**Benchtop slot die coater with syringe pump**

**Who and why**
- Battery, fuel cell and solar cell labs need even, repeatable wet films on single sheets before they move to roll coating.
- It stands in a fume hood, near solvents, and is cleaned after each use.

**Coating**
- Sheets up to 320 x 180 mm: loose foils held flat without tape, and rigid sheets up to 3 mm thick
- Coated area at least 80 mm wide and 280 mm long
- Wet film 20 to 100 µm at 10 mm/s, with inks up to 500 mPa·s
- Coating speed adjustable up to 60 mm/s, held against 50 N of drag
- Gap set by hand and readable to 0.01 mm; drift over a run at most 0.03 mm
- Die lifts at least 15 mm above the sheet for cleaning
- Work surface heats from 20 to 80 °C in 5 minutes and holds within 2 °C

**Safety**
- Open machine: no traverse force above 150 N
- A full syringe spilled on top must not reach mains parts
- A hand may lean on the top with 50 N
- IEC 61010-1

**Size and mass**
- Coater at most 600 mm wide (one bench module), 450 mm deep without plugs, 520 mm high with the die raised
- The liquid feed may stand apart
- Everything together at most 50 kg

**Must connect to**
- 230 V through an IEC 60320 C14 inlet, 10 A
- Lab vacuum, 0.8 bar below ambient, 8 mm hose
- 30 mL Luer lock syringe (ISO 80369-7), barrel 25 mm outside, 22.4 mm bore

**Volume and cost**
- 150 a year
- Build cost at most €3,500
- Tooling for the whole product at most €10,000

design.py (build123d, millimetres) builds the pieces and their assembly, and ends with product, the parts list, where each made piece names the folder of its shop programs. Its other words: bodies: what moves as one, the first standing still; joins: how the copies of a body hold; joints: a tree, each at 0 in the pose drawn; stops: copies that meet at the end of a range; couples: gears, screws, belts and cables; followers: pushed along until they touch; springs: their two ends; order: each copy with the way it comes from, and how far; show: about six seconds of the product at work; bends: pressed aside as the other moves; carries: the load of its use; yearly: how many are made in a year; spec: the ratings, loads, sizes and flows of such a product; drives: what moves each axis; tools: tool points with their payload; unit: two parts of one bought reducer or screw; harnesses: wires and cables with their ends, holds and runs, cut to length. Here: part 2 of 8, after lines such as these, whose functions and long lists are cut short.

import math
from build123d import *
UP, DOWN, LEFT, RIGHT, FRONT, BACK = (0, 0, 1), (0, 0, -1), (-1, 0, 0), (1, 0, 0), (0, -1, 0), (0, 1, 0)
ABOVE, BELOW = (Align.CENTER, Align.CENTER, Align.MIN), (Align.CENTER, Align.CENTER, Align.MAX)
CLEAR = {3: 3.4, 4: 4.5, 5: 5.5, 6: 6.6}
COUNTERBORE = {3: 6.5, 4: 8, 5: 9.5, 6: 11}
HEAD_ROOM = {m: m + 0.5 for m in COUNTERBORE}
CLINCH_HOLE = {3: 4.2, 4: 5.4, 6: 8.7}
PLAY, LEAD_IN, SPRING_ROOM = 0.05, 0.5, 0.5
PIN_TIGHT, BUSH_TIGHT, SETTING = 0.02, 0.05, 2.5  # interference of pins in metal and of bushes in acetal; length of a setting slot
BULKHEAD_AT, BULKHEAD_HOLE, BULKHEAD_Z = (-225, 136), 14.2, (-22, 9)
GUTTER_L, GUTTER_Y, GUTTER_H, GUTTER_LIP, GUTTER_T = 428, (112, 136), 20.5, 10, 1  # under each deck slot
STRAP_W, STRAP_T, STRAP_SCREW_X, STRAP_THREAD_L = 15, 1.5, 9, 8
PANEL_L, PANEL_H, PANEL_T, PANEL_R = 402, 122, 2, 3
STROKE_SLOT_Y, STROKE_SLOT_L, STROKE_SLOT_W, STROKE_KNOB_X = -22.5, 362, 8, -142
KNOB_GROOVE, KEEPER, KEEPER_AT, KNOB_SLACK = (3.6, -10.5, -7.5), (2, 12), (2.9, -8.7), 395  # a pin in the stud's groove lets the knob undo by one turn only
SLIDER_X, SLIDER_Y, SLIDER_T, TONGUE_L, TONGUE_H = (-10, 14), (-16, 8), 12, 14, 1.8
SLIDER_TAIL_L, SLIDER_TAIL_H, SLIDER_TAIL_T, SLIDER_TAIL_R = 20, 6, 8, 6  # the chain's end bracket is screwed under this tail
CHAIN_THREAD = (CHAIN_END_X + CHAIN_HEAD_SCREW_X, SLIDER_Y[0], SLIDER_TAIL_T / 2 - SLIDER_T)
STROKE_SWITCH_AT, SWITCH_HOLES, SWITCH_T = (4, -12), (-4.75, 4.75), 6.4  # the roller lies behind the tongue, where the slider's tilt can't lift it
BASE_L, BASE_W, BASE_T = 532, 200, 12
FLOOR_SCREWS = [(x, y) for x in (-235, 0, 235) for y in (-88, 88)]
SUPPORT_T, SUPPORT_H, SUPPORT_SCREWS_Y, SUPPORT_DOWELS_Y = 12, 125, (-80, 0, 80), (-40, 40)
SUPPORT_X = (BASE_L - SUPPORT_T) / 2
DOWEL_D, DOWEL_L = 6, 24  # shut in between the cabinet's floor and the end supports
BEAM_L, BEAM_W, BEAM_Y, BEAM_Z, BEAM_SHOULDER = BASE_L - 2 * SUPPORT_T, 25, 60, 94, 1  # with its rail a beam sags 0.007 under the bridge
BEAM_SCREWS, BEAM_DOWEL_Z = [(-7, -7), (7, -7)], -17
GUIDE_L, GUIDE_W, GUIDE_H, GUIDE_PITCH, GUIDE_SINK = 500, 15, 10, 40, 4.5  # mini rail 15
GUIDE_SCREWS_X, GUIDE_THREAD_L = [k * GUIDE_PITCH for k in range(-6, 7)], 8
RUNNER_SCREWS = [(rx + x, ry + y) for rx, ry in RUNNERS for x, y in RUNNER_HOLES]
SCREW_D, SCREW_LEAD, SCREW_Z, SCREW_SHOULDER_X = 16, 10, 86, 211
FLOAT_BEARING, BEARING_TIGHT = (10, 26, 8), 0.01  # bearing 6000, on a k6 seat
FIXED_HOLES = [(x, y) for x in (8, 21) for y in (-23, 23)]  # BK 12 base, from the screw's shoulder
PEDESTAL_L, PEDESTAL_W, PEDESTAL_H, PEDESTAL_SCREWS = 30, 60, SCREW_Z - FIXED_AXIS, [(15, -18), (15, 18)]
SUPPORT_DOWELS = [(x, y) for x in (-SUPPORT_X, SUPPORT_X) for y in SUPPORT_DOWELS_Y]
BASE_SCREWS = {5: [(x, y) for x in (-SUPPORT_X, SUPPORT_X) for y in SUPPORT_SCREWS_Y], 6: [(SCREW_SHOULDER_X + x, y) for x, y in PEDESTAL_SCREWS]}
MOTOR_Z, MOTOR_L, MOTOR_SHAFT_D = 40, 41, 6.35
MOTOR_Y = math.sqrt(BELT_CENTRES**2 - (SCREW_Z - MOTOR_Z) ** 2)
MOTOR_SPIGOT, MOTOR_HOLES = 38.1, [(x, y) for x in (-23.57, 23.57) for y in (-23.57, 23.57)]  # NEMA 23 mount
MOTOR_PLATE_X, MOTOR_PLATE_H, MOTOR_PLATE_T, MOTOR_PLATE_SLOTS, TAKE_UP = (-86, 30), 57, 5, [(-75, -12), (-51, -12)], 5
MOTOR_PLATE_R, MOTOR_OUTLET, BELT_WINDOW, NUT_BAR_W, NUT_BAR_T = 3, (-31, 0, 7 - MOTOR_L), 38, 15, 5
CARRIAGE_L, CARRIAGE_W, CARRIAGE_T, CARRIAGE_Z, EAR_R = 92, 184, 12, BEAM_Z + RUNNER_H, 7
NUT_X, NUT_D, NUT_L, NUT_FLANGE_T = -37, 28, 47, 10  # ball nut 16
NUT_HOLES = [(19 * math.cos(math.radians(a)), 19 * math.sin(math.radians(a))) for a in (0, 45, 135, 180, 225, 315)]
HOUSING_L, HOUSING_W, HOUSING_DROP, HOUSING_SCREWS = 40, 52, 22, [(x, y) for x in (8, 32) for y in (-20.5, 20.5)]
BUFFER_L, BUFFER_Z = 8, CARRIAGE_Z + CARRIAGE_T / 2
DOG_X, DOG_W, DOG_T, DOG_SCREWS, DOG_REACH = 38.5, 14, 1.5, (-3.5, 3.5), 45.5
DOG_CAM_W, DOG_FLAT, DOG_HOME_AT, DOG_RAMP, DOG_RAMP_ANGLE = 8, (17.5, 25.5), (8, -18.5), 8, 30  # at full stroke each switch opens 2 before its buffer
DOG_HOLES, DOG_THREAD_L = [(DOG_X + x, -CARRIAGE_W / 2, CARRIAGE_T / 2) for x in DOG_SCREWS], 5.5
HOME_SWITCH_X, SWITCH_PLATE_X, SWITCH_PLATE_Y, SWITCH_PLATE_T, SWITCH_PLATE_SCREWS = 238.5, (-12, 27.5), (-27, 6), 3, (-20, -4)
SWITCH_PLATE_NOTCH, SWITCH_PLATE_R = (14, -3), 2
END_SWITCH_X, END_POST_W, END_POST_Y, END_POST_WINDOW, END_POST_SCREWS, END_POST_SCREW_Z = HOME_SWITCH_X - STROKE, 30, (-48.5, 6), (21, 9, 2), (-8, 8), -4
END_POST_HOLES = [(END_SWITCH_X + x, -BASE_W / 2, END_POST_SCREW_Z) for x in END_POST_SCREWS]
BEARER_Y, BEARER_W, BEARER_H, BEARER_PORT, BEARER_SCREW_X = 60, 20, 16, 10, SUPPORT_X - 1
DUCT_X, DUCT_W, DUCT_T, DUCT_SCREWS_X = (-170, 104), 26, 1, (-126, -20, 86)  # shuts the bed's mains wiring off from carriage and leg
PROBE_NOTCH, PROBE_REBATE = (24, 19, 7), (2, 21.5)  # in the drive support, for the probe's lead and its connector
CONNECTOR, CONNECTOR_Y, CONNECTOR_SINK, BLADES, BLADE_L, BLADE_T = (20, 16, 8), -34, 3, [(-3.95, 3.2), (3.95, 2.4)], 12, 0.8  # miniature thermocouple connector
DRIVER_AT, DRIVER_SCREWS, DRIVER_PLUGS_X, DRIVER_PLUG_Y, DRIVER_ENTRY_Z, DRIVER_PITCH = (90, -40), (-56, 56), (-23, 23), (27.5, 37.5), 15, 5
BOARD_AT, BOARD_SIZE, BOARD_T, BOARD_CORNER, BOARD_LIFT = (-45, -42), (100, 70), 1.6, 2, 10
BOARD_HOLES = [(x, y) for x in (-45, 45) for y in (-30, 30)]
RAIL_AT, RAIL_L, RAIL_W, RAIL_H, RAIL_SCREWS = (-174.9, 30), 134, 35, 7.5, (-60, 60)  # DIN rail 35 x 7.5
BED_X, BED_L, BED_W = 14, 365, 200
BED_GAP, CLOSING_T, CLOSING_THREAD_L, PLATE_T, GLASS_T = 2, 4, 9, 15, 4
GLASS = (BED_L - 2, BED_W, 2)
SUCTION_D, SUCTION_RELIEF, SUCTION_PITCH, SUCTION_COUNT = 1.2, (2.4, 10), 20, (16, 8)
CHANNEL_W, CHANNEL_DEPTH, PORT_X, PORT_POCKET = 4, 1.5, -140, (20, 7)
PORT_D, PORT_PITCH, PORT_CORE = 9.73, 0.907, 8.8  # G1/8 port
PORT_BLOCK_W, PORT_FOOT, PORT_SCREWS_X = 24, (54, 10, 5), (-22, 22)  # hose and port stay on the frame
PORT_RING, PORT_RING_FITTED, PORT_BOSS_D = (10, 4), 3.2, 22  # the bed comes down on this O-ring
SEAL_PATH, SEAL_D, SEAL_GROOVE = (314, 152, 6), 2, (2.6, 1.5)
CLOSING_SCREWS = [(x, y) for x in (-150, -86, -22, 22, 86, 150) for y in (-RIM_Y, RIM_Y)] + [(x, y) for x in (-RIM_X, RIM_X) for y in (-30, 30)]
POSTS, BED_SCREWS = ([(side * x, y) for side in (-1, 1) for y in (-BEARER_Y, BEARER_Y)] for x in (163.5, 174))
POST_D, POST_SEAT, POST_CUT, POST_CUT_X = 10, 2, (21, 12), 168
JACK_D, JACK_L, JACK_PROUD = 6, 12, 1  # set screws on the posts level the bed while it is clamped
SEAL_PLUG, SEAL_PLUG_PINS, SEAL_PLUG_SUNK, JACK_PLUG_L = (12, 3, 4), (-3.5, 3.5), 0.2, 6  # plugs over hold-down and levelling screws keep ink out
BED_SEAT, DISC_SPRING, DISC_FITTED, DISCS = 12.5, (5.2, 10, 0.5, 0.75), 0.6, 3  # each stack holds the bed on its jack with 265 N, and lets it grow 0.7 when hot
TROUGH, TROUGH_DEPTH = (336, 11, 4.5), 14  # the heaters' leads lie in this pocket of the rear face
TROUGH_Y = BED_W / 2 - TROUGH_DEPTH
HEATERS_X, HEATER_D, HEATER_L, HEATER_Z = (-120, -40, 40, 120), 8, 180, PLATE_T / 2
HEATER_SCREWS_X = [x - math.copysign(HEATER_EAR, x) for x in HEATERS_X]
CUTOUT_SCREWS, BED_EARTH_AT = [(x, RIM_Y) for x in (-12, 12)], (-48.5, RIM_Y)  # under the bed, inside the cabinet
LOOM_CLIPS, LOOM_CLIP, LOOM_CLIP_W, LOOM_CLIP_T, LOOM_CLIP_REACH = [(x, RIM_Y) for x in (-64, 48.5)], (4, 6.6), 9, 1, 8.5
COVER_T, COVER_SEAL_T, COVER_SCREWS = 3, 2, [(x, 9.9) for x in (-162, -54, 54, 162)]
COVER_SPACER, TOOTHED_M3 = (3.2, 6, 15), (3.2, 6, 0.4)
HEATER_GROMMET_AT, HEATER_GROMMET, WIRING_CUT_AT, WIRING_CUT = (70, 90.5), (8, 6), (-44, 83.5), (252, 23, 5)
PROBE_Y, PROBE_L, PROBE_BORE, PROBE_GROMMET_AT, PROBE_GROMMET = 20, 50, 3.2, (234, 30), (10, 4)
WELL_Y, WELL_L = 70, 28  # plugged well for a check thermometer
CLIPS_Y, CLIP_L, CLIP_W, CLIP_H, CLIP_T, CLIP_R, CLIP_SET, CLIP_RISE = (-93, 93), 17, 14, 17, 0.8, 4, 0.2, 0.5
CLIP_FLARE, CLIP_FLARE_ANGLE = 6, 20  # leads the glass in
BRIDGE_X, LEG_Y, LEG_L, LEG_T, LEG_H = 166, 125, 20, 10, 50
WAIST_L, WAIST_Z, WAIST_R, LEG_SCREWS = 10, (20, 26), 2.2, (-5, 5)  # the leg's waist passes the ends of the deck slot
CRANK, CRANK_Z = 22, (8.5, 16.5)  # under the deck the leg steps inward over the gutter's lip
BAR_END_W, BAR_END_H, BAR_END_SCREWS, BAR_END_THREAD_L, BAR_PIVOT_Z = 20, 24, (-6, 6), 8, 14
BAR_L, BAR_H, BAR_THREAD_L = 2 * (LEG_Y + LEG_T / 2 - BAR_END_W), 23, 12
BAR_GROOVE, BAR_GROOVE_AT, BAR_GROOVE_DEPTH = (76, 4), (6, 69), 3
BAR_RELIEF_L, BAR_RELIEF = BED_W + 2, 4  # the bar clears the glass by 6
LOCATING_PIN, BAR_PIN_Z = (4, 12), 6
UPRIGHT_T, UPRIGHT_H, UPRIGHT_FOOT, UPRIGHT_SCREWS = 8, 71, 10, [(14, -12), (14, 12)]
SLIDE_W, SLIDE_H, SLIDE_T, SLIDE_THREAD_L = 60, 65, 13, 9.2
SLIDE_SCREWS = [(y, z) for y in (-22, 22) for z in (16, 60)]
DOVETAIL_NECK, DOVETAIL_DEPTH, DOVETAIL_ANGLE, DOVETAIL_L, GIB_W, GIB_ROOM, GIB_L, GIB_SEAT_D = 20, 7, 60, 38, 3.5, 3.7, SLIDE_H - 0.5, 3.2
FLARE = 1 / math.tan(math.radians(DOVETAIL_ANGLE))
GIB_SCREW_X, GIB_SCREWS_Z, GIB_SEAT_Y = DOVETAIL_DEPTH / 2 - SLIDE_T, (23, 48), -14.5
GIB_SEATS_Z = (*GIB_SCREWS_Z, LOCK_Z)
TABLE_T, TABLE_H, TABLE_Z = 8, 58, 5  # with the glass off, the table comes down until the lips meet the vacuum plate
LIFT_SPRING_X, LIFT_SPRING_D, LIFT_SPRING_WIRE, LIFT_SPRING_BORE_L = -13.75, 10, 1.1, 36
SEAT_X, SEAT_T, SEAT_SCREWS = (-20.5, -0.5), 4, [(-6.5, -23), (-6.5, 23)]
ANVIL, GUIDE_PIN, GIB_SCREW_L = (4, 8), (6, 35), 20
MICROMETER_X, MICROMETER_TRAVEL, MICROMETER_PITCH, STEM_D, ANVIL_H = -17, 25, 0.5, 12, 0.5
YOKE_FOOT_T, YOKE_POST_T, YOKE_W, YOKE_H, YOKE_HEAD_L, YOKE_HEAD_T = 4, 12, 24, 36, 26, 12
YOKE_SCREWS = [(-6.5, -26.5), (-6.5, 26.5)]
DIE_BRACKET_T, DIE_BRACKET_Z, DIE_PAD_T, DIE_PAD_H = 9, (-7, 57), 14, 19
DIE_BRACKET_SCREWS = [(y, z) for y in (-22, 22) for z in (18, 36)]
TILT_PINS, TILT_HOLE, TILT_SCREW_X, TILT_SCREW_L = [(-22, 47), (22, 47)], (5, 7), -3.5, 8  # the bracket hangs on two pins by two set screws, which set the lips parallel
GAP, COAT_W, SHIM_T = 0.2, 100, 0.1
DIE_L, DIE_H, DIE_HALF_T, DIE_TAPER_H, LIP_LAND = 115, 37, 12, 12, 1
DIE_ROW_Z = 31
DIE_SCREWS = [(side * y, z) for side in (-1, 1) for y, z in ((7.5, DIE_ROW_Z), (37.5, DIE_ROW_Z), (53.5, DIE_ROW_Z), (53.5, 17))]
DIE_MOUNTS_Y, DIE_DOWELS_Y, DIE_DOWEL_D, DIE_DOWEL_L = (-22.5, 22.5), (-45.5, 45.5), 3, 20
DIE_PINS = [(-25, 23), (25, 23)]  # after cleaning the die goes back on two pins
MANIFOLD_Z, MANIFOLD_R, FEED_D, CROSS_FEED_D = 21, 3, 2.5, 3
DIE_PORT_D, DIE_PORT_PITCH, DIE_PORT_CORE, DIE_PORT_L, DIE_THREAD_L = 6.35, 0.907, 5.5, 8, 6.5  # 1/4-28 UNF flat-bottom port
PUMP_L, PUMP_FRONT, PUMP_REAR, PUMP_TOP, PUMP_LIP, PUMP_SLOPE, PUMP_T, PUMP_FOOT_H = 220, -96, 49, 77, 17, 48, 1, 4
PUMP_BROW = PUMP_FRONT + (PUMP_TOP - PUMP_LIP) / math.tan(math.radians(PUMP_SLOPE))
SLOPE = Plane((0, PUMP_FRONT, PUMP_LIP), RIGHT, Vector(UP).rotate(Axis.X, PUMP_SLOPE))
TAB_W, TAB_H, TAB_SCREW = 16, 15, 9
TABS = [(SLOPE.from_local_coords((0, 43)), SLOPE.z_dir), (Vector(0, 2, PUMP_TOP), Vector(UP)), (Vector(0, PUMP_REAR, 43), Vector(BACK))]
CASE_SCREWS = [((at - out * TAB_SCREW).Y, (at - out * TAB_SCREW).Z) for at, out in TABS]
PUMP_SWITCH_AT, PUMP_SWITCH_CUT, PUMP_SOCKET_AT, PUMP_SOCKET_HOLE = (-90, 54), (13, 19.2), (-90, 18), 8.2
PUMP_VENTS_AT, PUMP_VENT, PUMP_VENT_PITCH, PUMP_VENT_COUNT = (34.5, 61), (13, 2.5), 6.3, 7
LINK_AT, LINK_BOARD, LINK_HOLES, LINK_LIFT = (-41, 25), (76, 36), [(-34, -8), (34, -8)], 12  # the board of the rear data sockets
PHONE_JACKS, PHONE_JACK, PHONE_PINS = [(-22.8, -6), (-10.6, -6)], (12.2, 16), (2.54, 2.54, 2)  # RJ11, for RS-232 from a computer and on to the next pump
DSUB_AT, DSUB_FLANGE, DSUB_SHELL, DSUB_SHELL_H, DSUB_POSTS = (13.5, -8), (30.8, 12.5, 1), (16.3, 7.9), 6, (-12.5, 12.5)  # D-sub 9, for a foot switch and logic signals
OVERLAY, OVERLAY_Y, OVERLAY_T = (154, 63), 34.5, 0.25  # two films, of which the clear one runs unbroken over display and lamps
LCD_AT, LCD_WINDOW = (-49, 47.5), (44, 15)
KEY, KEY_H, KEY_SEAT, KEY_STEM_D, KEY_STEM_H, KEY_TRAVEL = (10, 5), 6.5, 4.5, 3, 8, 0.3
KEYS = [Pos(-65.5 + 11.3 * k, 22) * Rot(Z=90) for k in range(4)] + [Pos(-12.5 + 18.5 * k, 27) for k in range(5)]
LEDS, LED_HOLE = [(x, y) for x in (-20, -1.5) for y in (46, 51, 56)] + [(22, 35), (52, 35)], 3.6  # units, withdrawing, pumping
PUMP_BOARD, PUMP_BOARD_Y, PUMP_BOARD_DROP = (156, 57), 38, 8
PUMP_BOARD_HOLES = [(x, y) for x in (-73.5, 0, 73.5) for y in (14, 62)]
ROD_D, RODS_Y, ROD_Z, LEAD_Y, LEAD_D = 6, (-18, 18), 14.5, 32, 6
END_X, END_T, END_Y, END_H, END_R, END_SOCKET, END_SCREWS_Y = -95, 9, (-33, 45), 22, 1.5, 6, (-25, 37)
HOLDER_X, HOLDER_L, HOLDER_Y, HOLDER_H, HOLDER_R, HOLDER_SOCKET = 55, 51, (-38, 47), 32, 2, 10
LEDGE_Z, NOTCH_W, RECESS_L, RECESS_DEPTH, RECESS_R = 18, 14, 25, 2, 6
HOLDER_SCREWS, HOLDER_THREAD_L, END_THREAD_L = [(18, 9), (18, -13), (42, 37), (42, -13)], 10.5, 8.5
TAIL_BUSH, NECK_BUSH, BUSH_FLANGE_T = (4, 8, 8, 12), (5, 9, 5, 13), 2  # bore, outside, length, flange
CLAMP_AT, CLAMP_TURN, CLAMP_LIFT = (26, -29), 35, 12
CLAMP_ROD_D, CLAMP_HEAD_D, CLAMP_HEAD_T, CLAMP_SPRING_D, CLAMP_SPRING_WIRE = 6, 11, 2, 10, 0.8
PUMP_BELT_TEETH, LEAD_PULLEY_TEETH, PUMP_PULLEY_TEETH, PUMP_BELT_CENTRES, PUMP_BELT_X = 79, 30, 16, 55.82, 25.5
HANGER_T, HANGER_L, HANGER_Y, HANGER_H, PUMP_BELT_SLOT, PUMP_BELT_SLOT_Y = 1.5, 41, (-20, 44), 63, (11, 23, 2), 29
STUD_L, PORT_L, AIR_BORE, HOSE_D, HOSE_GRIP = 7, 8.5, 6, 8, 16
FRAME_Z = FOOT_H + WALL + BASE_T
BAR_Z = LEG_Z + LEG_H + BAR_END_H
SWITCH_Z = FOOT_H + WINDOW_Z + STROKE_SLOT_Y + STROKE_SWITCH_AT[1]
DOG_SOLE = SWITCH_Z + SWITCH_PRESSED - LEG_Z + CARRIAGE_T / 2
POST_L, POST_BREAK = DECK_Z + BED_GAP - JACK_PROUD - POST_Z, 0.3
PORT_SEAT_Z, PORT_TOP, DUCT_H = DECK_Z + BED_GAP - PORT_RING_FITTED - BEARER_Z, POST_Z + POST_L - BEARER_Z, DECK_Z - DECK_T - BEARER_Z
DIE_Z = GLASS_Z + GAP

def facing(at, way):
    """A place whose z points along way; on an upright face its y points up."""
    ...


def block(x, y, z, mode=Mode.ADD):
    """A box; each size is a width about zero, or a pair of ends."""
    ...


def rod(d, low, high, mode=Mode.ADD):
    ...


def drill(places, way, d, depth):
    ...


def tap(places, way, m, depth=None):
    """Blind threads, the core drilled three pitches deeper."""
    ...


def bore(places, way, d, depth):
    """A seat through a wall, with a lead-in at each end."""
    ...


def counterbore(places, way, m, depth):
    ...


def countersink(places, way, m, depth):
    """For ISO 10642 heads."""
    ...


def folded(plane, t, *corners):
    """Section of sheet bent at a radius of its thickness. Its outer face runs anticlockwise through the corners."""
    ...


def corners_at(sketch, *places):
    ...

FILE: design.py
def make_stroke_slider():
    (left, right), (low, high) = SLIDER_X, SLIDER_Y
    tip, neck = left - SLIDER_TAIL_L, low + SLIDER_TAIL_H
    with BuildPart() as slider:
        with BuildSketch() as outline:
            Polygon((tip, low), (right, low), (right, high), (left, high), (left, neck), (tip, neck), align=None)
            fillet(corners_at(outline, (left, neck)), SLIDER_TAIL_R)
        extrude(amount=SLIDER_T, dir=DOWN)
        block((tip, left), SLIDER_Y, (SLIDER_TAIL_T - SLIDER_T, 0), Mode.SUBTRACT)
        with BuildSketch():
            SlotOverall(TONGUE_L, STROKE_SLOT_W - 0.3)
        extrude(amount=TONGUE_H)
        drill([(0, 0, TONGUE_H)], DOWN, 5, SLIDER_T + TONGUE_H)  # M5
        drill([(KEEPER_AT[0], high, KEEPER_AT[1] + PANEL_T)], FRONT, KEEPER[0] - PIN_TIGHT, KEEPER[1])
        tap([(STROKE_SWITCH_AT[0] + x, STROKE_SWITCH_AT[1], -SLIDER_T) for x in SWITCH_HOLES], UP, 2)
        tap([CHAIN_THREAD], BACK, 3)
    return slider.part


# Traverse


def base_plate_threads():
    """Places by thread size."""
    return {
        6: FLOOR_SCREWS,
        4: [(DRIVER_AT[0] + x, DRIVER_AT[1]) for x in DRIVER_SCREWS] + [(RAIL_AT[0] + x, RAIL_AT[1]) for x in RAIL_SCREWS],
        3: [(BOARD_AT[0] + x, BOARD_AT[1] + y) for x, y in BOARD_HOLES],
    }


def make_base_plate():
    with BuildPart() as plate:
        Box(BASE_L, BASE_W, BASE_T, align=BELOW)
        for m, places in BASE_SCREWS.items():
            counterbore([(x, y, -BASE_T) for x, y in places], UP, m, BASE_T)
        drill(SUPPORT_DOWELS, DOWN, DOWEL_D - PIN_TIGHT, BASE_T)
        for m, places in base_plate_threads().items():
            drill(places, DOWN, m, BASE_T)
        tap(END_POST_HOLES, BACK, 3)
    return plate.part


def end_support(inward):
    """What the two end supports have in common; inward is the side of the buffer."""
    with BuildPart() as support:
        Box(SUPPORT_T, BASE_W, SUPPORT_H, align=ABOVE)
        for beam in (-BEAM_Y, BEAM_Y):
            counterbore([(-inward * SUPPORT_T / 2, beam + y, BEAM_Z + z) for y, z in BEAM_SCREWS], (inward, 0, 0), 5, SUPPORT_T)
            drill([(-SUPPORT_T / 2, beam, BEAM_Z + BEAM_DOWEL_Z)], RIGHT, DOWEL_D - PIN_TIGHT, SUPPORT_T)
        tap([(inward * (SUPPORT_X - BEARER_SCREW_X), y, SUPPORT_H) for y in (-BEARER_Y, BEARER_Y)], DOWN, 5)
        tap([(0, y) for y in SUPPORT_SCREWS_Y], UP, 5)
        drill([(0, y) for y in SUPPORT_DOWELS_Y], UP, DOWEL_D + PIN_TIGHT, DOWEL_L - BASE_T + 1)
        tap([(inward * SUPPORT_T / 2, 0, BUFFER_Z)], (-inward, 0, 0), 4)
    return support.part


def make_idle_support():
    with BuildPart() as support:
        add(end_support(1))
        bore([(-SUPPORT_T / 2, 0, SCREW_Z)], RIGHT, FLOAT_BEARING[1], SUPPORT_T)  # housing seat 6000; the ring floats
    return support.part


def probe_notch():
    width, depth, radius = PROBE_NOTCH
    with BuildSketch(Plane.YZ.offset(SUPPORT_T / 2 + LEAD_IN)) as floor, Locations((PROBE_GROMMET_AT[1], SUPPORT_H)):
        RectangleRounded(width, 2 * depth, radius)
    return floor.sketch


def probe_seat():
    rebate, drop = PROBE_REBATE
    with BuildSketch(Plane.YZ.offset(SUPPORT_T / 2 - rebate)) as floor, Locations((0, SUPPORT_H)):
        Rectangle(2 * BASE_W, 2 * drop)
    return floor.sketch


def make_drive_support():
    (rebate, drop), notch, seat = PROBE_REBATE, probe_notch(), probe_seat()
    with BuildPart() as support:
        add(end_support(-1))
        with BuildSketch(Plane.YZ):  # the belt runs in this window, and comes out of it with the motor's pulley
            SlotCenterPoint((MOTOR_Y / 2, (SCREW_Z + MOTOR_Z) / 2), (MOTOR_Y, MOTOR_Z), BELT_WINDOW)
        extrude(amount=SUPPORT_T, both=True, mode=Mode.SUBTRACT)
        extrude(notch, 2 * SUPPORT_T, dir=LEFT, mode=Mode.SUBTRACT)
        extrude(seat, SUPPORT_T, dir=RIGHT, mode=Mode.SUBTRACT)
        tap([(SUPPORT_T / 2 - rebate, CONNECTOR_Y - CONNECTOR[0] / 2, SUPPORT_H - drop + CONNECTOR[1] / 2)], LEFT, 2)
        tap([(0, -BASE_W / 2, SWITCH_Z - FRAME_Z + z) for z in SWITCH_PLATE_SCREWS], BACK, 4)
    return support.part


def make_rail_beam():
    with BuildPart() as beam:
        block(BEAM_L, BEAM_W, (BEAM_SHOULDER - BEAM_W, BEAM_SHOULDER))
        block(BEAM_L, (-GUIDE_W / 2, BEAM_W / 2), (0, BEAM_SHOULDER), Mode.SUBTRACT)  # the rail's seat
        tap([(x, 0) for x in GUIDE_SCREWS_X], DOWN, 3, GUIDE_THREAD_L)
        for side in (-1, 1):
            tap([(side * BEAM_L / 2, y, z) for y, z in BEAM_SCREWS], (-side, 0, 0), 5)
            drill([(side * BEAM_L / 2, 0, BEAM_DOWEL_Z)], (-side, 0, 0), DOWEL_D + PIN_TIGHT, DOWEL_L - SUPPORT_T + 1)
    return beam.part


def make_pedestal():
    with BuildPart() as pedestal:
        block((0, PEDESTAL_L), PEDESTAL_W, (0, PEDESTAL_H))
        tap([(x, y, PEDESTAL_H) for x, y in FIXED_HOLES], DOWN, 6)
        tap(PEDESTAL_SCREWS, UP, 6)
        drill([(0, MOTOR_Y + y, MOTOR_Z + z) for y, z in MOTOR_PLATE_SLOTS], RIGHT, CLEAR[5], PEDESTAL_L)  # the belt is tensioned from the service hatch
    return pedestal.part


def make_nut_bar():
    (left, _), (right, _) = MOTOR_PLATE_SLOTS
    with BuildPart() as bar:
        Box(right - left + NUT_BAR_W, NUT_BAR_W, NUT_BAR_T, align=ABOVE)
        with GridLocations(right - left, 0, 2, 1):
            Hole(5 / 2)  # M5
    return bar.part


def make_motor_plate():
    with BuildPart() as plate:
        block(MOTOR_PLATE_X, MOTOR_PLATE_H, (0, MOTOR_PLATE_T))
        fillet(plate.edges().filter_by(Axis.Z), MOTOR_PLATE_R)
        bore([(0, 0)], UP, MOTOR_SPIGOT + 2 * PLAY, MOTOR_PLATE_T)
        drill(MOTOR_HOLES, UP, 5, MOTOR_PLATE_T)  # M5
        with BuildSketch(), Locations(*MOTOR_PLATE_SLOTS):
            SlotCenterToCenter(TAKE_UP, CLEAR[5])
        extrude(amount=MOTOR_PLATE_T, mode=Mode.SUBTRACT)
    return plate.part


def make_carriage():
    foot = LEG_Y - CRANK
    with BuildPart() as carriage:
        with BuildSketch() as outline:
            Rectangle(CARRIAGE_L, CARRIAGE_W)
            with Locations((BED_X, 0)):  # ears for the legs
                Rectangle(LEG_L, 2 * foot + LEG_T)
            fillet(corners_at(outline, *[(BED_X + x * LEG_L / 2, y * CARRIAGE_W / 2) for x in (-1, 1) for y in (-1, 1)]), EAR_R)
        extrude(amount=CARRIAGE_T, dir=UP)
        counterbore([(x, y, CARRIAGE_T) for x, y in RUNNER_SCREWS], DOWN, 3, CARRIAGE_T)
        counterbore([(NUT_X + x, y, CARRIAGE_T) for x, y in HOUSING_SCREWS], DOWN, 5, CARRIAGE_T)
        drill([(BED_X + x, y) for x in LEG_SCREWS for y in (-foot, foot)], UP, 4, CARRIAGE_T)  # M4
        tap(DOG_HOLES, BACK, 3, DOG_THREAD_L)
    return carriage.part


def make_nut_housing():
    top = CARRIAGE_Z - SCREW_Z
    with BuildPart() as housing:
        block((0, HOUSING_L), HOUSING_W, (-HOUSING_DROP, top))
        bore([(0, 0, 0)], RIGHT, NUT_D, HOUSING_L)  # nut housing 16, H7
        tap([(0, y, z) for y, z in NUT_HOLES], RIGHT, 5)
        tap([(x, y, top) for x, y in HOUSING_SCREWS], DOWN, 5)
    return housing.part


def make_trip_dog():
    sole, (left, right), (home_x, home_y) = DOG_SOLE, DOG_FLAT, DOG_HOME_AT
    ramp, elbow = Vector(DOG_RAMP, 0).rotate(Axis.Z, DOG_RAMP_ANGLE), DOG_CAM_W + DOG_T - DOG_REACH
    with BuildPart() as dog:
        extrude(folded(Plane.YZ, DOG_T, (elbow, sole), (0, sole), (0, CARRIAGE_T / 2)), DOG_W / 2, both=True)
        block((0, right), (elbow, elbow + DOG_CAM_W), (sole, sole + DOG_T))
        block((left + 1, right - 1), (-DOG_REACH, elbow), (sole, sole + DOG_T))
        extrude(folded(Plane.XZ.offset(DOG_REACH), DOG_T, (left - ramp.X, sole + ramp.Y), (left, sole), (right, sole), (right + ramp.X, sole + ramp.Y)), DOG_CAM_W, dir=BACK)  # stroke cam
        extrude(folded(Plane.XZ.offset(-home_y), DOG_T, (-home_x - ramp.X, sole + ramp.Y), (-home_x, sole), (home_x, sole), (home_x + ramp.X, sole + ramp.Y)), DOG_CAM_W, dir=BACK)  # cam of the home and end switches
        with BuildSketch(Plane.XZ), Locations(*[(x, 0) for x in DOG_SCREWS]):  # set to the stroke switch
            SlotCenterToCenter(SETTING, CLEAR[3], rotation=90)
        extrude(amount=DOG_T, mode=Mode.SUBTRACT)
    return dog.part


def make_switch_plate():
    with BuildPart() as plate:
        block(SWITCH_PLATE_X, SWITCH_PLATE_Y, (0, SWITCH_PLATE_T))
        block((SWITCH_PLATE_X[0], SWITCH_PLATE_NOTCH[0]), (SWITCH_PLATE_Y[0], SWITCH_PLATE_NOTCH[1]), (0, SWITCH_PLATE_T), Mode.SUBTRACT)  # clear of the switch's tags
        fillet(plate.edges().filter_by(Axis.Z), SWITCH_PLATE_R)
        drill([(x, 0) for x in SWITCH_HOLES], UP, 2, SWITCH_PLATE_T)  # M2
        with BuildSketch(), Locations(*[(SUPPORT_X - HOME_SWITCH_X, y) for y in SWITCH_PLATE_SCREWS]):  # set to the trip dog
            SlotCenterToCenter(SETTING, CLEAR[4], rotation=90)
        extrude(amount=SWITCH_PLATE_T, mode=Mode.SUBTRACT)
    return plate.part


def make_end_switch_post():
    with BuildPart() as post:
        block(END_POST_W, END_POST_Y, (0, SWITCH_PLATE_T))
        fillet(post.edges().filter_by(Axis.Z), SWITCH_PLATE_R)
        drill([(x, 0) for x in SWITCH_HOLES], UP, 2, SWITCH_PLATE_T)  # M2
        with BuildSketch():
            with Locations((0, SWITCH_PLATE_NOTCH[1])):  # clear of the switch's tags
                RectangleRounded(*END_POST_WINDOW, align=(Align.CENTER, Align.MAX))
            with Locations(*[(x, FRAME_Z + END_POST_SCREW_Z - SWITCH_Z) for x in END_POST_SCREWS]):  # set to the trip dog
                SlotCenterToCenter(SETTING, CLEAR[3], rotation=90)
        extrude(amount=SWITCH_PLATE_T, mode=Mode.SUBTRACT)
    return post.part


def make_bearer():
    seats, threads = ([(BED_X + x, 0, BEARER_H) for x, y in places if y > 0] for places in (POSTS, BED_SCREWS))
    flank_threads = [(x, -BEARER_W / 2, BEARER_H / 2) for x in (*DUCT_SCREWS_X, *[BED_X + PORT_X + x for x in PORT_SCREWS_X])]
    with BuildPart() as bearer:
        Box(BASE_L, BEARER_W, BEARER_H, align=ABOVE)
        countersink([(x, 0, BEARER_H) for x in (-BEARER_SCREW_X, BEARER_SCREW_X)], DOWN, 5, BEARER_H)
        drill(seats, DOWN, POST_D, POST_SEAT)
        drill(threads, DOWN, 5, BEARER_H)  # M5
        drill(flank_threads, BACK, 4, BEARER_W)  # M4
        tap([(BED_X + side * (GUTTER_L / 2 + STRAP_SCREW_X), 0, BEARER_H) for side in (-1, 1)], DOWN, 3, STRAP_THREAD_L)
        drill([(BULKHEAD_AT[0], -BEARER_W / 2, BEARER_H / 2)], BACK, BEARER_PORT, BEARER_W)  # for the hose
    return bearer.part


def make_wire_duct():
    (left, right), screws = DUCT_X, [(x, 0, BEARER_H / 2) for x in DUCT_SCREWS_X]
    with BuildPart() as duct:  # the deck is its lid
        extrude(folded(Plane.YZ.offset(left), DUCT_T, (0, BEARER_H), (0, 0), (DUCT_W, 0), (DUCT_W, DUCT_H)), right - left, dir=RIGHT)
        drill(screws, BACK, CLEAR[4], DUCT_W)  # the key goes through the rear wall
    return duct.part


def make_port_block():
    (foot_w, foot_t, radius), half, face = PORT_FOOT, PORT_BLOCK_W / 2, BEARER_Y - BEARER_W / 2
    mouth = [(-half, 0, BEARER_H / 2)]
    with BuildPart() as port:
        with BuildSketch() as outline:
            Polygon((0, -half), (half, -half), (half, face - foot_t), (foot_w / 2, face - foot_t), (foot_w / 2, face), (0, face), align=None)
            fillet(corners_at(outline, (half, face - foot_t)), radius)
            mirror(about=Plane.YZ)
        extrude(amount=BEARER_H, dir=UP)
        rod(PORT_BOSS_D, 0, PORT_SEAT_Z)
        rod(PORT_RING[0], 0, PORT_TOP)  # holds the ring open against the vacuum
        drill([(0, 0, PORT_TOP)], DOWN, AIR_BORE, PORT_TOP - BEARER_H / 2)
        drill(mouth, RIGHT, PORT_CORE, half + AIR_BORE / 2 + LEAD_IN)
        drill(mouth, RIGHT, PORT_D, PORT_L)  # G1/8
        drill([(x, face, BEARER_H / 2) for x in PORT_SCREWS_X], FRONT, CLEAR[4], foot_t)
    return port.part


# Bed


def make_bed_post():
    with BuildPart() as post:
        rod(POST_D - 0.1, 0, POST_L)
        chamfer(post.edges().filter_by(GeomType.CIRCLE), POST_BREAK)
    return post.part


def bed_edge_threads():
    """Places, way, size and depth."""
    right = BED_L / 2
    return [
        ([(x, TROUGH_Y, z) for x, z in COVER_SCREWS] + [(x, TROUGH_Y, HEATER_Z) for x in HEATER_SCREWS_X], FRONT, 3, 8),
        ([(-right, y, HEATER_Z) for y in CLIPS_Y], RIGHT, 3, 6),
        ([(right, PROBE_Y, HEATER_Z)], LEFT, 6, 9),
        ([(right, WELL_Y, HEATER_Z)], LEFT, 5, 9),
    ]


def make_vacuum_plate():
    columns, rows = SUCTION_COUNT
    length, width, radius = SEAL_PATH
    groove, groove_depth = SEAL_GROOVE
    with BuildPart() as plate:
        Box(BED_L, BED_W, PLATE_T, align=ABOVE)
        with BuildSketch():  # vacuum channels
            with GridLocations(0, SUCTION_PITCH, 1, rows):
                SlotCenterToCenter((columns - 1) * SUCTION_PITCH, CHANNEL_W)
            with Locations((PORT_X, 0)):
                SlotCenterToCenter((rows - 1) * SUCTION_PITCH - CHANNEL_W, 2 * CHANNEL_W, rotation=90)
        extrude(amount=CHANNEL_DEPTH, mode=Mode.SUBTRACT)
        drill([(PORT_X, 0)], UP, *PORT_POCKET)
        with BuildSketch():  # groove of the cord seal
            RectangleRounded(length + groove, width + groove, radius + groove / 2)
            RectangleRounded(length - groove, width - groove, radius - groove / 2, mode=Mode.SUBTRACT)
        extrude(amount=groove_depth, mode=Mode.SUBTRACT)
        tap([*CLOSING_SCREWS, *LOOM_CLIPS, BED_EARTH_AT], UP, 4, CLOSING_THREAD_L)
        tap(CUTOUT_SCREWS, UP, 3, CLOSING_THREAD_L)
        drill(POSTS, UP, JACK_D, PLATE_T)  # M6
        drill(BED_SCREWS, UP, CLEAR[6], PLATE_T)
        drill([(x, y, PLATE_T) for x, y in BED_SCREWS], DOWN, COUNTERBORE[6], BED_SEAT)
        drill([(x, y, PLATE_T) for x, y in BED_SCREWS], DOWN, SEAL_PLUG[0], SEAL_PLUG[2])  # M12x1
        with BuildSketch(Plane.XZ.offset(-BED_W / 2)), Locations((0, HEATER_Z)):
            RectangleRounded(*TROUGH)
        extrude(amount=TROUGH_DEPTH, mode=Mode.SUBTRACT)
        drill([(x, TROUGH_Y, HEATER_Z) for x in HEATERS_X], FRONT, HEATER_D, HEATER_L)  # H7
        drill([HEATER_GROMMET_AT], UP, HEATER_GROMMET[0], HEATER_Z)
        for y, depth in ((PROBE_Y, PROBE_L), (WELL_Y, WELL_L)):
            drill([(BED_L / 2, y, HEATER_Z)], LEFT, PROBE_BORE, depth)
        for row in bed_edge_threads():
            tap(*row)
        for d, depth in (SUCTION_RELIEF, (SUCTION_D, PLATE_T)):
            with BuildSketch(), GridLocations(SUCTION_PITCH, SUCTION_PITCH, columns, rows):
                Circle(d / 2)
            extrude(amount=depth, mode=Mode.SUBTRACT)
    return plate.part


def make_closing_plate():
    with BuildPart() as plate:
        Box(BED_L, BED_W, CLOSING_T, align=ABOVE)
        countersink(CLOSING_SCREWS, UP, 4, CLOSING_T)
        drill(POSTS + BED_SCREWS, UP, CLEAR[6], CLOSING_T)
        drill(CUTOUT_SCREWS, UP, CLEAR[3], CLOSING_T)
        drill([*LOOM_CLIPS, BED_EARTH_AT], UP, CLEAR[4], CLOSING_T)
        drill([HEATER_GROMMET_AT], UP, HEATER_GROMMET[0], CLOSING_T)
        drill([(PORT_X, 0)], UP, AIR_BORE, CLOSING_T)
    return plate.part


def make_bed_plug():
    d, thickness, _ = SEAL_PLUG
    with BuildPart() as plug:
        rod(d, -thickness, 0)  # M12x1
        drill([(x, 0) for x in SEAL_PLUG_PINS], DOWN, 2, thickness / 2)  # for a pin spanner
    return plug.part


def make_glass_plate():
    with BuildPart() as glass:
        with BuildSketch():
            RectangleRounded(*GLASS)
        extrude(amount=GLASS_T)
    return glass.part


def make_glass_clip():
    knee, arm = Vector(-CLIP_T, CLIP_T + CLIP_RISE), Vector(CLIP_L + CLIP_T, -CLIP_RISE)
    under, flare = knee + arm.normalized().rotate(Axis.Z, -90) * CLIP_T, Vector(CLIP_FLARE, 0).rotate(Axis.Z, CLIP_FLARE_ANGLE)
    with BuildPart() as clip:
        extrude(folded(Plane.XZ, CLIP_T, knee + arm / 2, knee, (-CLIP_T, CLIP_T - CLIP_H)), CLIP_W / 2, both=True)
        extrude(folded(Plane.XZ, CLIP_T, under + arm / 2, under + arm, under + arm + flare), CLIP_W / 2, both=True)
        fillet(clip.faces().sort_by(Axis.X)[-1].edges().sort_by(SortBy.LENGTH)[:2], CLIP_R)
        with BuildSketch(Plane.YZ), Locations((0, HEATER_Z - PLATE_T - GLASS_T + CLIP_SET)):  # set down until the tip presses
            SlotCenterToCenter(SETTING, CLEAR[3], rotation=90)
        extrude(amount=-CLIP_T, mode=Mode.SUBTRACT)
    return clip.part


def rear_strip(thickness):
    """A strip over the whole rear face of the bed."""
    with BuildPart() as strip:
        block(BED_L, (-CLOSING_T, PLATE_T), (0, thickness))
    return strip.part


def make_lead_cover():
    with BuildPart() as cover:  # bare metal, earthed to the bed through four spacers and toothed washers
        add(rear_strip(COVER_T))
        countersink([(x, z, COVER_T) for x, z in COVER_SCREWS], DOWN, 3, COVER_T)
    return cover.part


def make_cover_gasket():
    with BuildPart() as gasket:  # closed-cell silicone sponge
        add(rear_strip(COVER_SEAL_T))
        drill(COVER_SCREWS, UP, COVER_SPACER[1], COVER_SEAL_T)
    return gasket.part


# Bridge and height slide


def waist_floor():
    low, high = WAIST_Z
    with BuildSketch(Plane.XZ.offset(-LEG_T / 2 - LEAD_IN)) as floor, Locations((0, (low + high) / 2)), GridLocations(WAIST_L + LEG_L, 0, 2, 1):
        RectangleRounded(LEG_L, high - low, WAIST_R)
    return floor.sketch


def make_bridge_leg():
    (under, over), half, waist = CRANK_Z, LEG_T / 2, waist_floor()
    with BuildPart() as leg:
        with BuildSketch(Plane.YZ):
            Polygon((CRANK - half, 0), (CRANK + half, 0), (CRANK + half, over), (half, over), (half, LEG_H), (-half, LEG_H), (-half, under), (CRANK - half, under), align=None)
        extrude(amount=LEG_L / 2, both=True)
        extrude(waist, 2 * LEG_T, dir=FRONT, mode=Mode.SUBTRACT)
        drill([(x, CRANK) for x in LEG_SCREWS], UP, CLEAR[4], over)
        tap([(x, 0, LEG_H) for x in BAR_END_SCREWS], DOWN, 3, BAR_END_THREAD_L)
    return leg.part


def pin_seats(places, way, tight):
    """Reamed holes for locating pins, which stay in the tight ones."""
    d, length = LOCATING_PIN
    drill(places, way, *((d - PIN_TIGHT, length / 2) if tight else (d + PIN_TIGHT, length / 2 + LEAD_IN)))


def make_bar_end():
    with BuildPart() as end:
        block(LEG_L, (-LEG_T / 2, BAR_END_W - LEG_T / 2), (0, BAR_END_H))
        drill([(x, 0) for x in BAR_END_SCREWS], UP, CLEAR[3], BAR_END_H)
        drill([(0, -LEG_T / 2, BAR_PIVOT_Z)], BACK, CLEAR[5], BAR_END_W)
        pin_seats([(0, BAR_END_W - LEG_T / 2, BAR_PIN_Z)], FRONT, tight=True)
    return end.part


def make_crossbar():
    groove_x, groove_y = BAR_GROOVE_AT
    with BuildPart() as bar:
        Box(LEG_L, BAR_L, BAR_H, align=BELOW)
        block(LEG_L, BAR_RELIEF_L, (-BAR_H, BAR_RELIEF - BAR_H), Mode.SUBTRACT)
        with BuildSketch(), Locations((groove_x, -groove_y), (groove_x, groove_y)):
            SlotOverall(*BAR_GROOVE, rotation=90)
        extrude(amount=-BAR_GROOVE_DEPTH, mode=Mode.SUBTRACT)
        for side in (-1, 1):
            tap([(0, side * BAR_L / 2, BAR_PIVOT_Z - BAR_END_H)], (0, -side, 0), 5, BAR_THREAD_L)
            pin_seats([(0, side * BAR_L / 2, BAR_PIN_Z - BAR_END_H)], (0, -side, 0), tight=False)
        tap([(x - LEG_L / 2, y) for x, y in UPRIGHT_SCREWS], DOWN, 5, BAR_THREAD_L)
    return bar.part


def make_upright():
    with BuildPart() as upright:
        block((0, UPRIGHT_T), SLIDE_W, (0, UPRIGHT_H))
        block((0, LEG_L), SLIDE_W, (0, UPRIGHT_FOOT))
        drill(UPRIGHT_SCREWS, UP, CLEAR[5], UPRIGHT_FOOT)
        countersink([(UPRIGHT_T, y, z) for y, z in SLIDE_SCREWS], LEFT, 4, UPRIGHT_T)
    return upright.part


def flank(depth):
    """Half the dovetail's width, so far into the slide base."""
    return DOVETAIL_NECK / 2 + depth * FLARE


def make_slide_base():
    floor = DOVETAIL_DEPTH - SLIDE_T
    with BuildPart() as base:
        block((-SLIDE_T, 0), SLIDE_W, (0, SLIDE_H))
        with BuildSketch():
            Polygon((-SLIDE_T, -flank(0) - GIB_ROOM), (floor, -flank(DOVETAIL_DEPTH) - GIB_ROOM), (floor, flank(DOVETAIL_DEPTH)), (-SLIDE_T, flank(0)), align=None)
        extrude(amount=SLIDE_H, mode=Mode.SUBTRACT)
        drill([(GIB_SCREW_X, -SLIDE_W / 2, z) for z in GIB_SEATS_Z], BACK, 3, SLIDE_W / 2)  # M3
        tap([(0, y, z) for y, z in SLIDE_SCREWS], LEFT, 4, SLIDE_THREAD_L)
        tap(SEAT_SCREWS, UP, 3)
        tap([(x, y, SLIDE_H) for x, y in YOKE_SCREWS], DOWN, 3)
    return base.part

def gib_section():
    near, far = 0.2, DOVETAIL_DEPTH - 0.2
    return [(near - SLIDE_T, -flank(near) - GIB_W), (far - SLIDE_T, -flank(far) - GIB_W), (far - SLIDE_T, -flank(far)), (near - SLIDE_T, -flank(near))]


def make_gib():
    with BuildPart() as gib:
        with BuildSketch():
            Polygon(*gib_section(), align=None)
        extrude(amount=GIB_L)
        drill([(GIB_SCREW_X, GIB_SEAT_Y, z) for z in GIB_SEATS_Z], FRONT, GIB_SEAT_D, GIB_W)  # seats of the screws' tips
    return gib.part


def make_slide_table():
    back, depth = -SLIDE_T - PLAY, DOVETAIL_DEPTH - 0.5
    with BuildPart() as table:
        block((-SLIDE_T - TABLE_T, back), SLIDE_W, (0, TABLE_H))
        with BuildSketch():
            Polygon((back, PLAY - flank(-PLAY)), (depth - SLIDE_T, PLAY - flank(depth)), (depth - SLIDE_T, flank(depth) - PLAY), (back, flank(-PLAY) - PLAY), align=None)
        extrude(amount=DOVETAIL_L)
        drill([(LIFT_SPRING_X, 0)], UP, LIFT_SPRING_D + SPRING_ROOM, LIFT_SPRING_BORE_L)
        drill([(MICROMETER_X, 0, TABLE_H)], DOWN, ANVIL[0] - PIN_TIGHT, ANVIL[1] - ANVIL_H)
        drill([(back, y, z - TABLE_Z) for y, z in DIE_BRACKET_SCREWS], LEFT, 4, TABLE_T)  # M4
        drill([(back, y, z - TABLE_Z) for y, z in TILT_PINS], LEFT, LOCATING_PIN[0] - PIN_TIGHT, TABLE_T)
    return table.part


def make_spring_seat():
    with BuildPart() as seat:
        block(SEAT_X, SLIDE_W, (-SEAT_T, 0))
        countersink([(x, y, -SEAT_T) for x, y in SEAT_SCREWS], UP, 3, SEAT_T)
        drill([(LIFT_SPRING_X, 0)], DOWN, GUIDE_PIN[0] - PIN_TIGHT, SEAT_T)
    return seat.part


def make_micrometer_bracket():
    with BuildPart() as bracket:
        block((-YOKE_POST_T, 0), SLIDE_W, (0, YOKE_FOOT_T))
        block((-YOKE_POST_T, 0), YOKE_W, (0, YOKE_H))
        block((-YOKE_HEAD_L, 0), YOKE_W, (YOKE_H - YOKE_HEAD_T, YOKE_H))
        drill([(MICROMETER_X, 0, YOKE_H)], DOWN, STEM_D, YOKE_HEAD_T)  # H7, for a 12 mm micrometer stem
        drill([(MICROMETER_X, YOKE_W / 2, YOKE_H - YOKE_HEAD_T / 2)], FRONT, 4, YOKE_W / 2)  # M4
        drill(YOKE_SCREWS, UP, CLEAR[3], YOKE_FOOT_T)
    return bracket.part


def make_die_bracket():
    low, row = DIE_BRACKET_Z[0], DIE_Z + DIE_ROW_Z - BAR_Z
    with BuildPart() as bracket:
        block((-DIE_BRACKET_T, 0), SLIDE_W, DIE_BRACKET_Z)
        block((-DIE_PAD_T, 0), SLIDE_W, (low, low + DIE_PAD_H))
        drill([(0, y, z) for y, z in DIE_BRACKET_SCREWS], LEFT, CLEAR[4], DIE_BRACKET_T)
        drill([(0, y, z) for y, z in TILT_PINS], LEFT, *TILT_HOLE)
        drill([(TILT_SCREW_X, y, z) for y, z in TILT_PINS], UP, 3, DIE_BRACKET_Z[1])  # M3
        drill([(0, y, row) for y in DIE_MOUNTS_Y], LEFT, 5, DIE_PAD_T)  # M5
        pin_seats([(-DIE_PAD_T, y, DIE_Z + z - BAR_Z) for y, z in DIE_PINS], RIGHT, tight=True)
        drill([(-DIE_PAD_T, y, row) for y, z in DIE_SCREWS if abs(y) < SLIDE_W / 2], RIGHT, COUNTERBORE[4], HEAD_ROOM[4])  # room for the die's screw heads
    return bracket.part


# Slot die


def die_half(side):
    """The body of a half, on one side of its lapped parting face."""
    out = (side, 0, 0)
    with BuildPart() as half:
        with BuildSketch(Plane.XZ):
            Polygon((0, 0), (side * LIP_LAND, 0), (side * DIE_HALF_T, DIE_TAPER_H), (side * DIE_HALF_T, DIE_H), (0, DIE_H), align=None)
        extrude(amount=DIE_L / 2, both=True)
        drill([(0, y, DIE_ROW_Z) for y in DIE_MOUNTS_Y], out, CLEAR[5], DIE_HALF_T)
        drill([(0, y, DIE_ROW_Z) for y in DIE_DOWELS_Y], out, DIE_DOWEL_D - side * PIN_TIGHT, DIE_HALF_T)  # the dowels stay in the back half
    return half.part


def make_die_back_half():
    with BuildPart() as half:
        add(die_half(1))
        drill([(0, y, z) for y, z in DIE_SCREWS], RIGHT, CLEAR[4], DIE_HALF_T)
        pin_seats([(DIE_HALF_T, y, z) for y, z in DIE_PINS], LEFT, tight=False)
    return half.part


def make_die_feed_half():
    port = (-DIE_HALF_T / 2, 0, DIE_H)
    with BuildPart() as half:
        add(die_half(-1))
        drill([(0, y, z) for y, z in DIE_SCREWS], LEFT, 4, DIE_HALF_T)  # M4
        with BuildSketch(Plane.XY.offset(MANIFOLD_Z)):  # half-round manifold
            SlotOverall(COAT_W, 2 * MANIFOLD_R, rotation=90)
            split(bisect_by=Plane.YZ)
        revolve(axis=Axis((0, 0, MANIFOLD_Z), BACK), mode=Mode.SUBTRACT)
        drill([port], DOWN, DIE_PORT_D, DIE_THREAD_L)
        drill([port], DOWN, DIE_PORT_CORE, DIE_PORT_L)
        drill([port], DOWN, FEED_D, DIE_H - MANIFOLD_Z)
        drill([(0, 0, MANIFOLD_Z)], LEFT, CROSS_FEED_D, DIE_HALF_T / 2 + FEED_D)
    return half.part


def make_die_shim():
    with BuildPart() as shim:
        with BuildSketch():
            Rectangle(DIE_L, DIE_H, align=(Align.CENTER, Align.MIN))
            RectangleRounded(COAT_W, 2 * (MANIFOLD_Z + MANIFOLD_R), MANIFOLD_R, mode=Mode.SUBTRACT)
        extrude(amount=SHIM_T)
        drill(DIE_SCREWS, UP, CLEAR[4], SHIM_T)
        drill([(y, DIE_ROW_Z) for y in DIE_MOUNTS_Y], UP, CLEAR[5], SHIM_T)
        drill([(y, DIE_ROW_Z) for y in DIE_DOWELS_Y], UP, DIE_DOWEL_D + 4 * PLAY, SHIM_T)
    return shim.part


# Syringe pump


def make_pump_base():
    side = PUMP_L / 2
    with BuildPart() as base:
        extrude(folded(Plane.XZ, PUMP_T, (-side, PUMP_TOP), (-side, PUMP_FOOT_H), (side, PUMP_FOOT_H), (side, PUMP_TOP)), -PUMP_FRONT, both=True)
        with BuildSketch(Plane.YZ) as outline:
            shoulders = (PUMP_REAR, PUMP_TOP), (PUMP_BROW, PUMP_TOP), (PUMP_FRONT, PUMP_LIP)
            Polygon((PUMP_FRONT, 0), (PUMP_REAR, 0), *shoulders, align=None)
            fillet(corners_at(outline, *shoulders), 2 * PUMP_T)
            with Locations(*CASE_SCREWS):
                Circle(CLEAR[3] / 2, mode=Mode.SUBTRACT)
        extrude(amount=side, both=True, mode=Mode.INTERSECT)
    return base.part


def keypad_openings(plane, windows=True):
    with BuildSketch(plane) as openings:
        with Locations(*KEYS):
            RectangleRounded(KEY[0] + 0.6, KEY[1] + 0.6, 1)
        if windows:
            with Locations(LCD_AT):
                RectangleRounded(*LCD_WINDOW, 1)
            with Locations(*LEDS):
                Circle(LED_HOLE / 2)
    return openings.sketch


def dsub_outline(grow=0):
    width, height = DSUB_SHELL
    with BuildSketch(mode=Mode.PRIVATE) as outline:
        Trapezoid(width + 1 + 2 * grow, height + 2 * grow, 80, rotation=180)
        fillet(outline.vertices(), 2.6 + grow)
    return outline.sketch


def make_pump_cover():
    side, hem, dsub_cut = PUMP_L / 2 - PUMP_T, PUMP_FOOT_H + PUMP_T + 0.5, dsub_outline(1.2)
    with BuildPart() as cover:
        extrude(folded(Plane.YZ, PUMP_T, (PUMP_REAR, hem), (PUMP_REAR, PUMP_TOP), (PUMP_BROW, PUMP_TOP), (PUMP_FRONT, PUMP_LIP), (PUMP_FRONT, hem)), side - 0.2, both=True)
        for at, out in TABS:  # screw tabs, each between two bend reliefs
            for way in (LEFT, RIGHT):
                across = Plane(at, way, Vector(way).cross(out))
                with Locations(across):
                    block((side - 3 * PUMP_T, side), 4 * PUMP_T, TAB_W + 2 * PUMP_T, Mode.SUBTRACT)
                extrude(folded(across, PUMP_T, (side, -TAB_H), (side, 0), (side - 4 * PUMP_T, 0)), TAB_W / 2, both=True)
        drill([(-side, y, z) for y, z in CASE_SCREWS], RIGHT, CLINCH_HOLE[3], 2 * side)
        extrude(keypad_openings(SLOPE), -PUMP_T, mode=Mode.SUBTRACT)
        with BuildSketch(SLOPE), Locations(*PUMP_BOARD_HOLES):
            Circle(CLINCH_HOLE[3] / 2)
        extrude(amount=-PUMP_T, mode=Mode.SUBTRACT)
        with BuildSketch(Plane.XY.offset(PUMP_TOP)):  # under the blocks
            with Locations((HOLDER_X + PUMP_BELT_X, PUMP_BELT_SLOT_Y)):
                RectangleRounded(*PUMP_BELT_SLOT)
            with Locations((HOLDER_X, 0)), Locations(*HOLDER_SCREWS):
                Circle(CLEAR[4] / 2)
            with Locations((HOLDER_X, 0)), Locations(CLAMP_AT):
                Circle(CLAMP_HEAD_D / 2 + SPRING_ROOM)
            with Locations(*[(END_X - END_T / 2, y) for y in END_SCREWS_Y]):
                Circle(CLEAR[3] / 2)
        extrude(amount=-PUMP_T, mode=Mode.SUBTRACT)
        with BuildSketch(Plane.XZ.offset(-PUMP_REAR)):  # rear wall
            with Locations(PUMP_SWITCH_AT):
                Rectangle(*PUMP_SWITCH_CUT)
            with Locations(PUMP_SOCKET_AT):
                Circle(PUMP_SOCKET_HOLE / 2)
            with Locations(PUMP_VENTS_AT), GridLocations(PUMP_VENT_PITCH, 0, PUMP_VENT_COUNT, 1):
                SlotOverall(*PUMP_VENT, rotation=90)
        extrude(amount=PUMP_T, mode=Mode.SUBTRACT)
        with BuildSketch(Plane(facing((LINK_AT[0], PUMP_REAR - PUMP_T, LINK_AT[1]), BACK))):
            with Locations(*PHONE_JACKS):
                Rectangle(PHONE_JACK[0] + 0.6, PHONE_JACK[1] + 0.6)
            with Locations(DSUB_AT):
                add(dsub_cut)
            with Locations(*LINK_HOLES, *[(DSUB_AT[0] + x, DSUB_AT[1]) for x in DSUB_POSTS]):
                Circle(CLEAR[3] / 2)
        extrude(amount=PUMP_T, mode=Mode.SUBTRACT)
    return cover.part


def keypad_film(windows):
    with BuildPart() as film:
        with BuildSketch(), Locations((0, OVERLAY_Y)):
            RectangleRounded(*OVERLAY, 2)
        extrude(amount=OVERLAY_T)
        extrude(keypad_openings(Plane.XY, windows), OVERLAY_T, mode=Mode.SUBTRACT)
    return film.part


def make_window_film():
    return keypad_film(windows=False)


def make_keypad_overlay():
    return keypad_film(windows=True)


def make_key_cap():
    with BuildPart() as key:
        with BuildSketch():
            RectangleRounded(*KEY, 0.8)
        extrude(amount=KEY_H, taper=1)
        fillet(key.edges().group_by(Axis.Z)[-1], 0.5)
        drill([(0, 0)], UP, KEY_STEM_D + 0.1, KEY_STEM_H - KEY_SEAT)  # glued on the switch's stem
    return key.part


def bare_board(size, holes):
    with BuildPart() as board:
        with BuildSketch():
            RectangleRounded(*size, BOARD_CORNER)
        extrude(amount=BOARD_T)
        drill(holes, UP, 3.2, BOARD_T)
    return board.part


def make_control_board():
    return bare_board(BOARD_SIZE, BOARD_HOLES)


def make_pump_board():
    return bare_board(PUMP_BOARD, [(x, y - PUMP_BOARD_Y) for x, y in PUMP_BOARD_HOLES])


def make_link_board():
    return bare_board(LINK_BOARD, LINK_HOLES)


def make_end_plate():
    with BuildPart() as plate:
        block((-END_T, 0), END_Y, (0, END_H))
        fillet(plate.edges() - plate.edges().group_by(Axis.Z)[0], END_R)
        drill([(0, y, ROD_Z) for y in RODS_Y], LEFT, ROD_D, END_SOCKET)
        drill([(0, LEAD_Y, ROD_Z)], LEFT, TAIL_BUSH[1] - BUSH_TIGHT, END_SOCKET + 0.5)
        tap([(-END_T / 2, y) for y in END_SCREWS_Y], UP, 3, END_THREAD_L)
    return plate.part


def vee(plane, apex):
    with BuildSketch(plane) as notch:
        Polygon((0, apex), (HOLDER_H, apex + HOLDER_H), (-HOLDER_H, apex + HOLDER_H), align=None)
    return notch.sketch


def notch_floor():
    """The clamp sinks into this notch of the holder block to reach a thin syringe."""
    with BuildSketch(Plane.XY.offset(LEDGE_Z)) as floor, Locations((CLAMP_AT[0], RECESS_R / 2)):
        RectangleRounded(NOTCH_W, 2 * RECESS_R - HOLDER_Y[0], RECESS_R, align=(Align.CENTER, Align.MAX))
    return floor.sketch
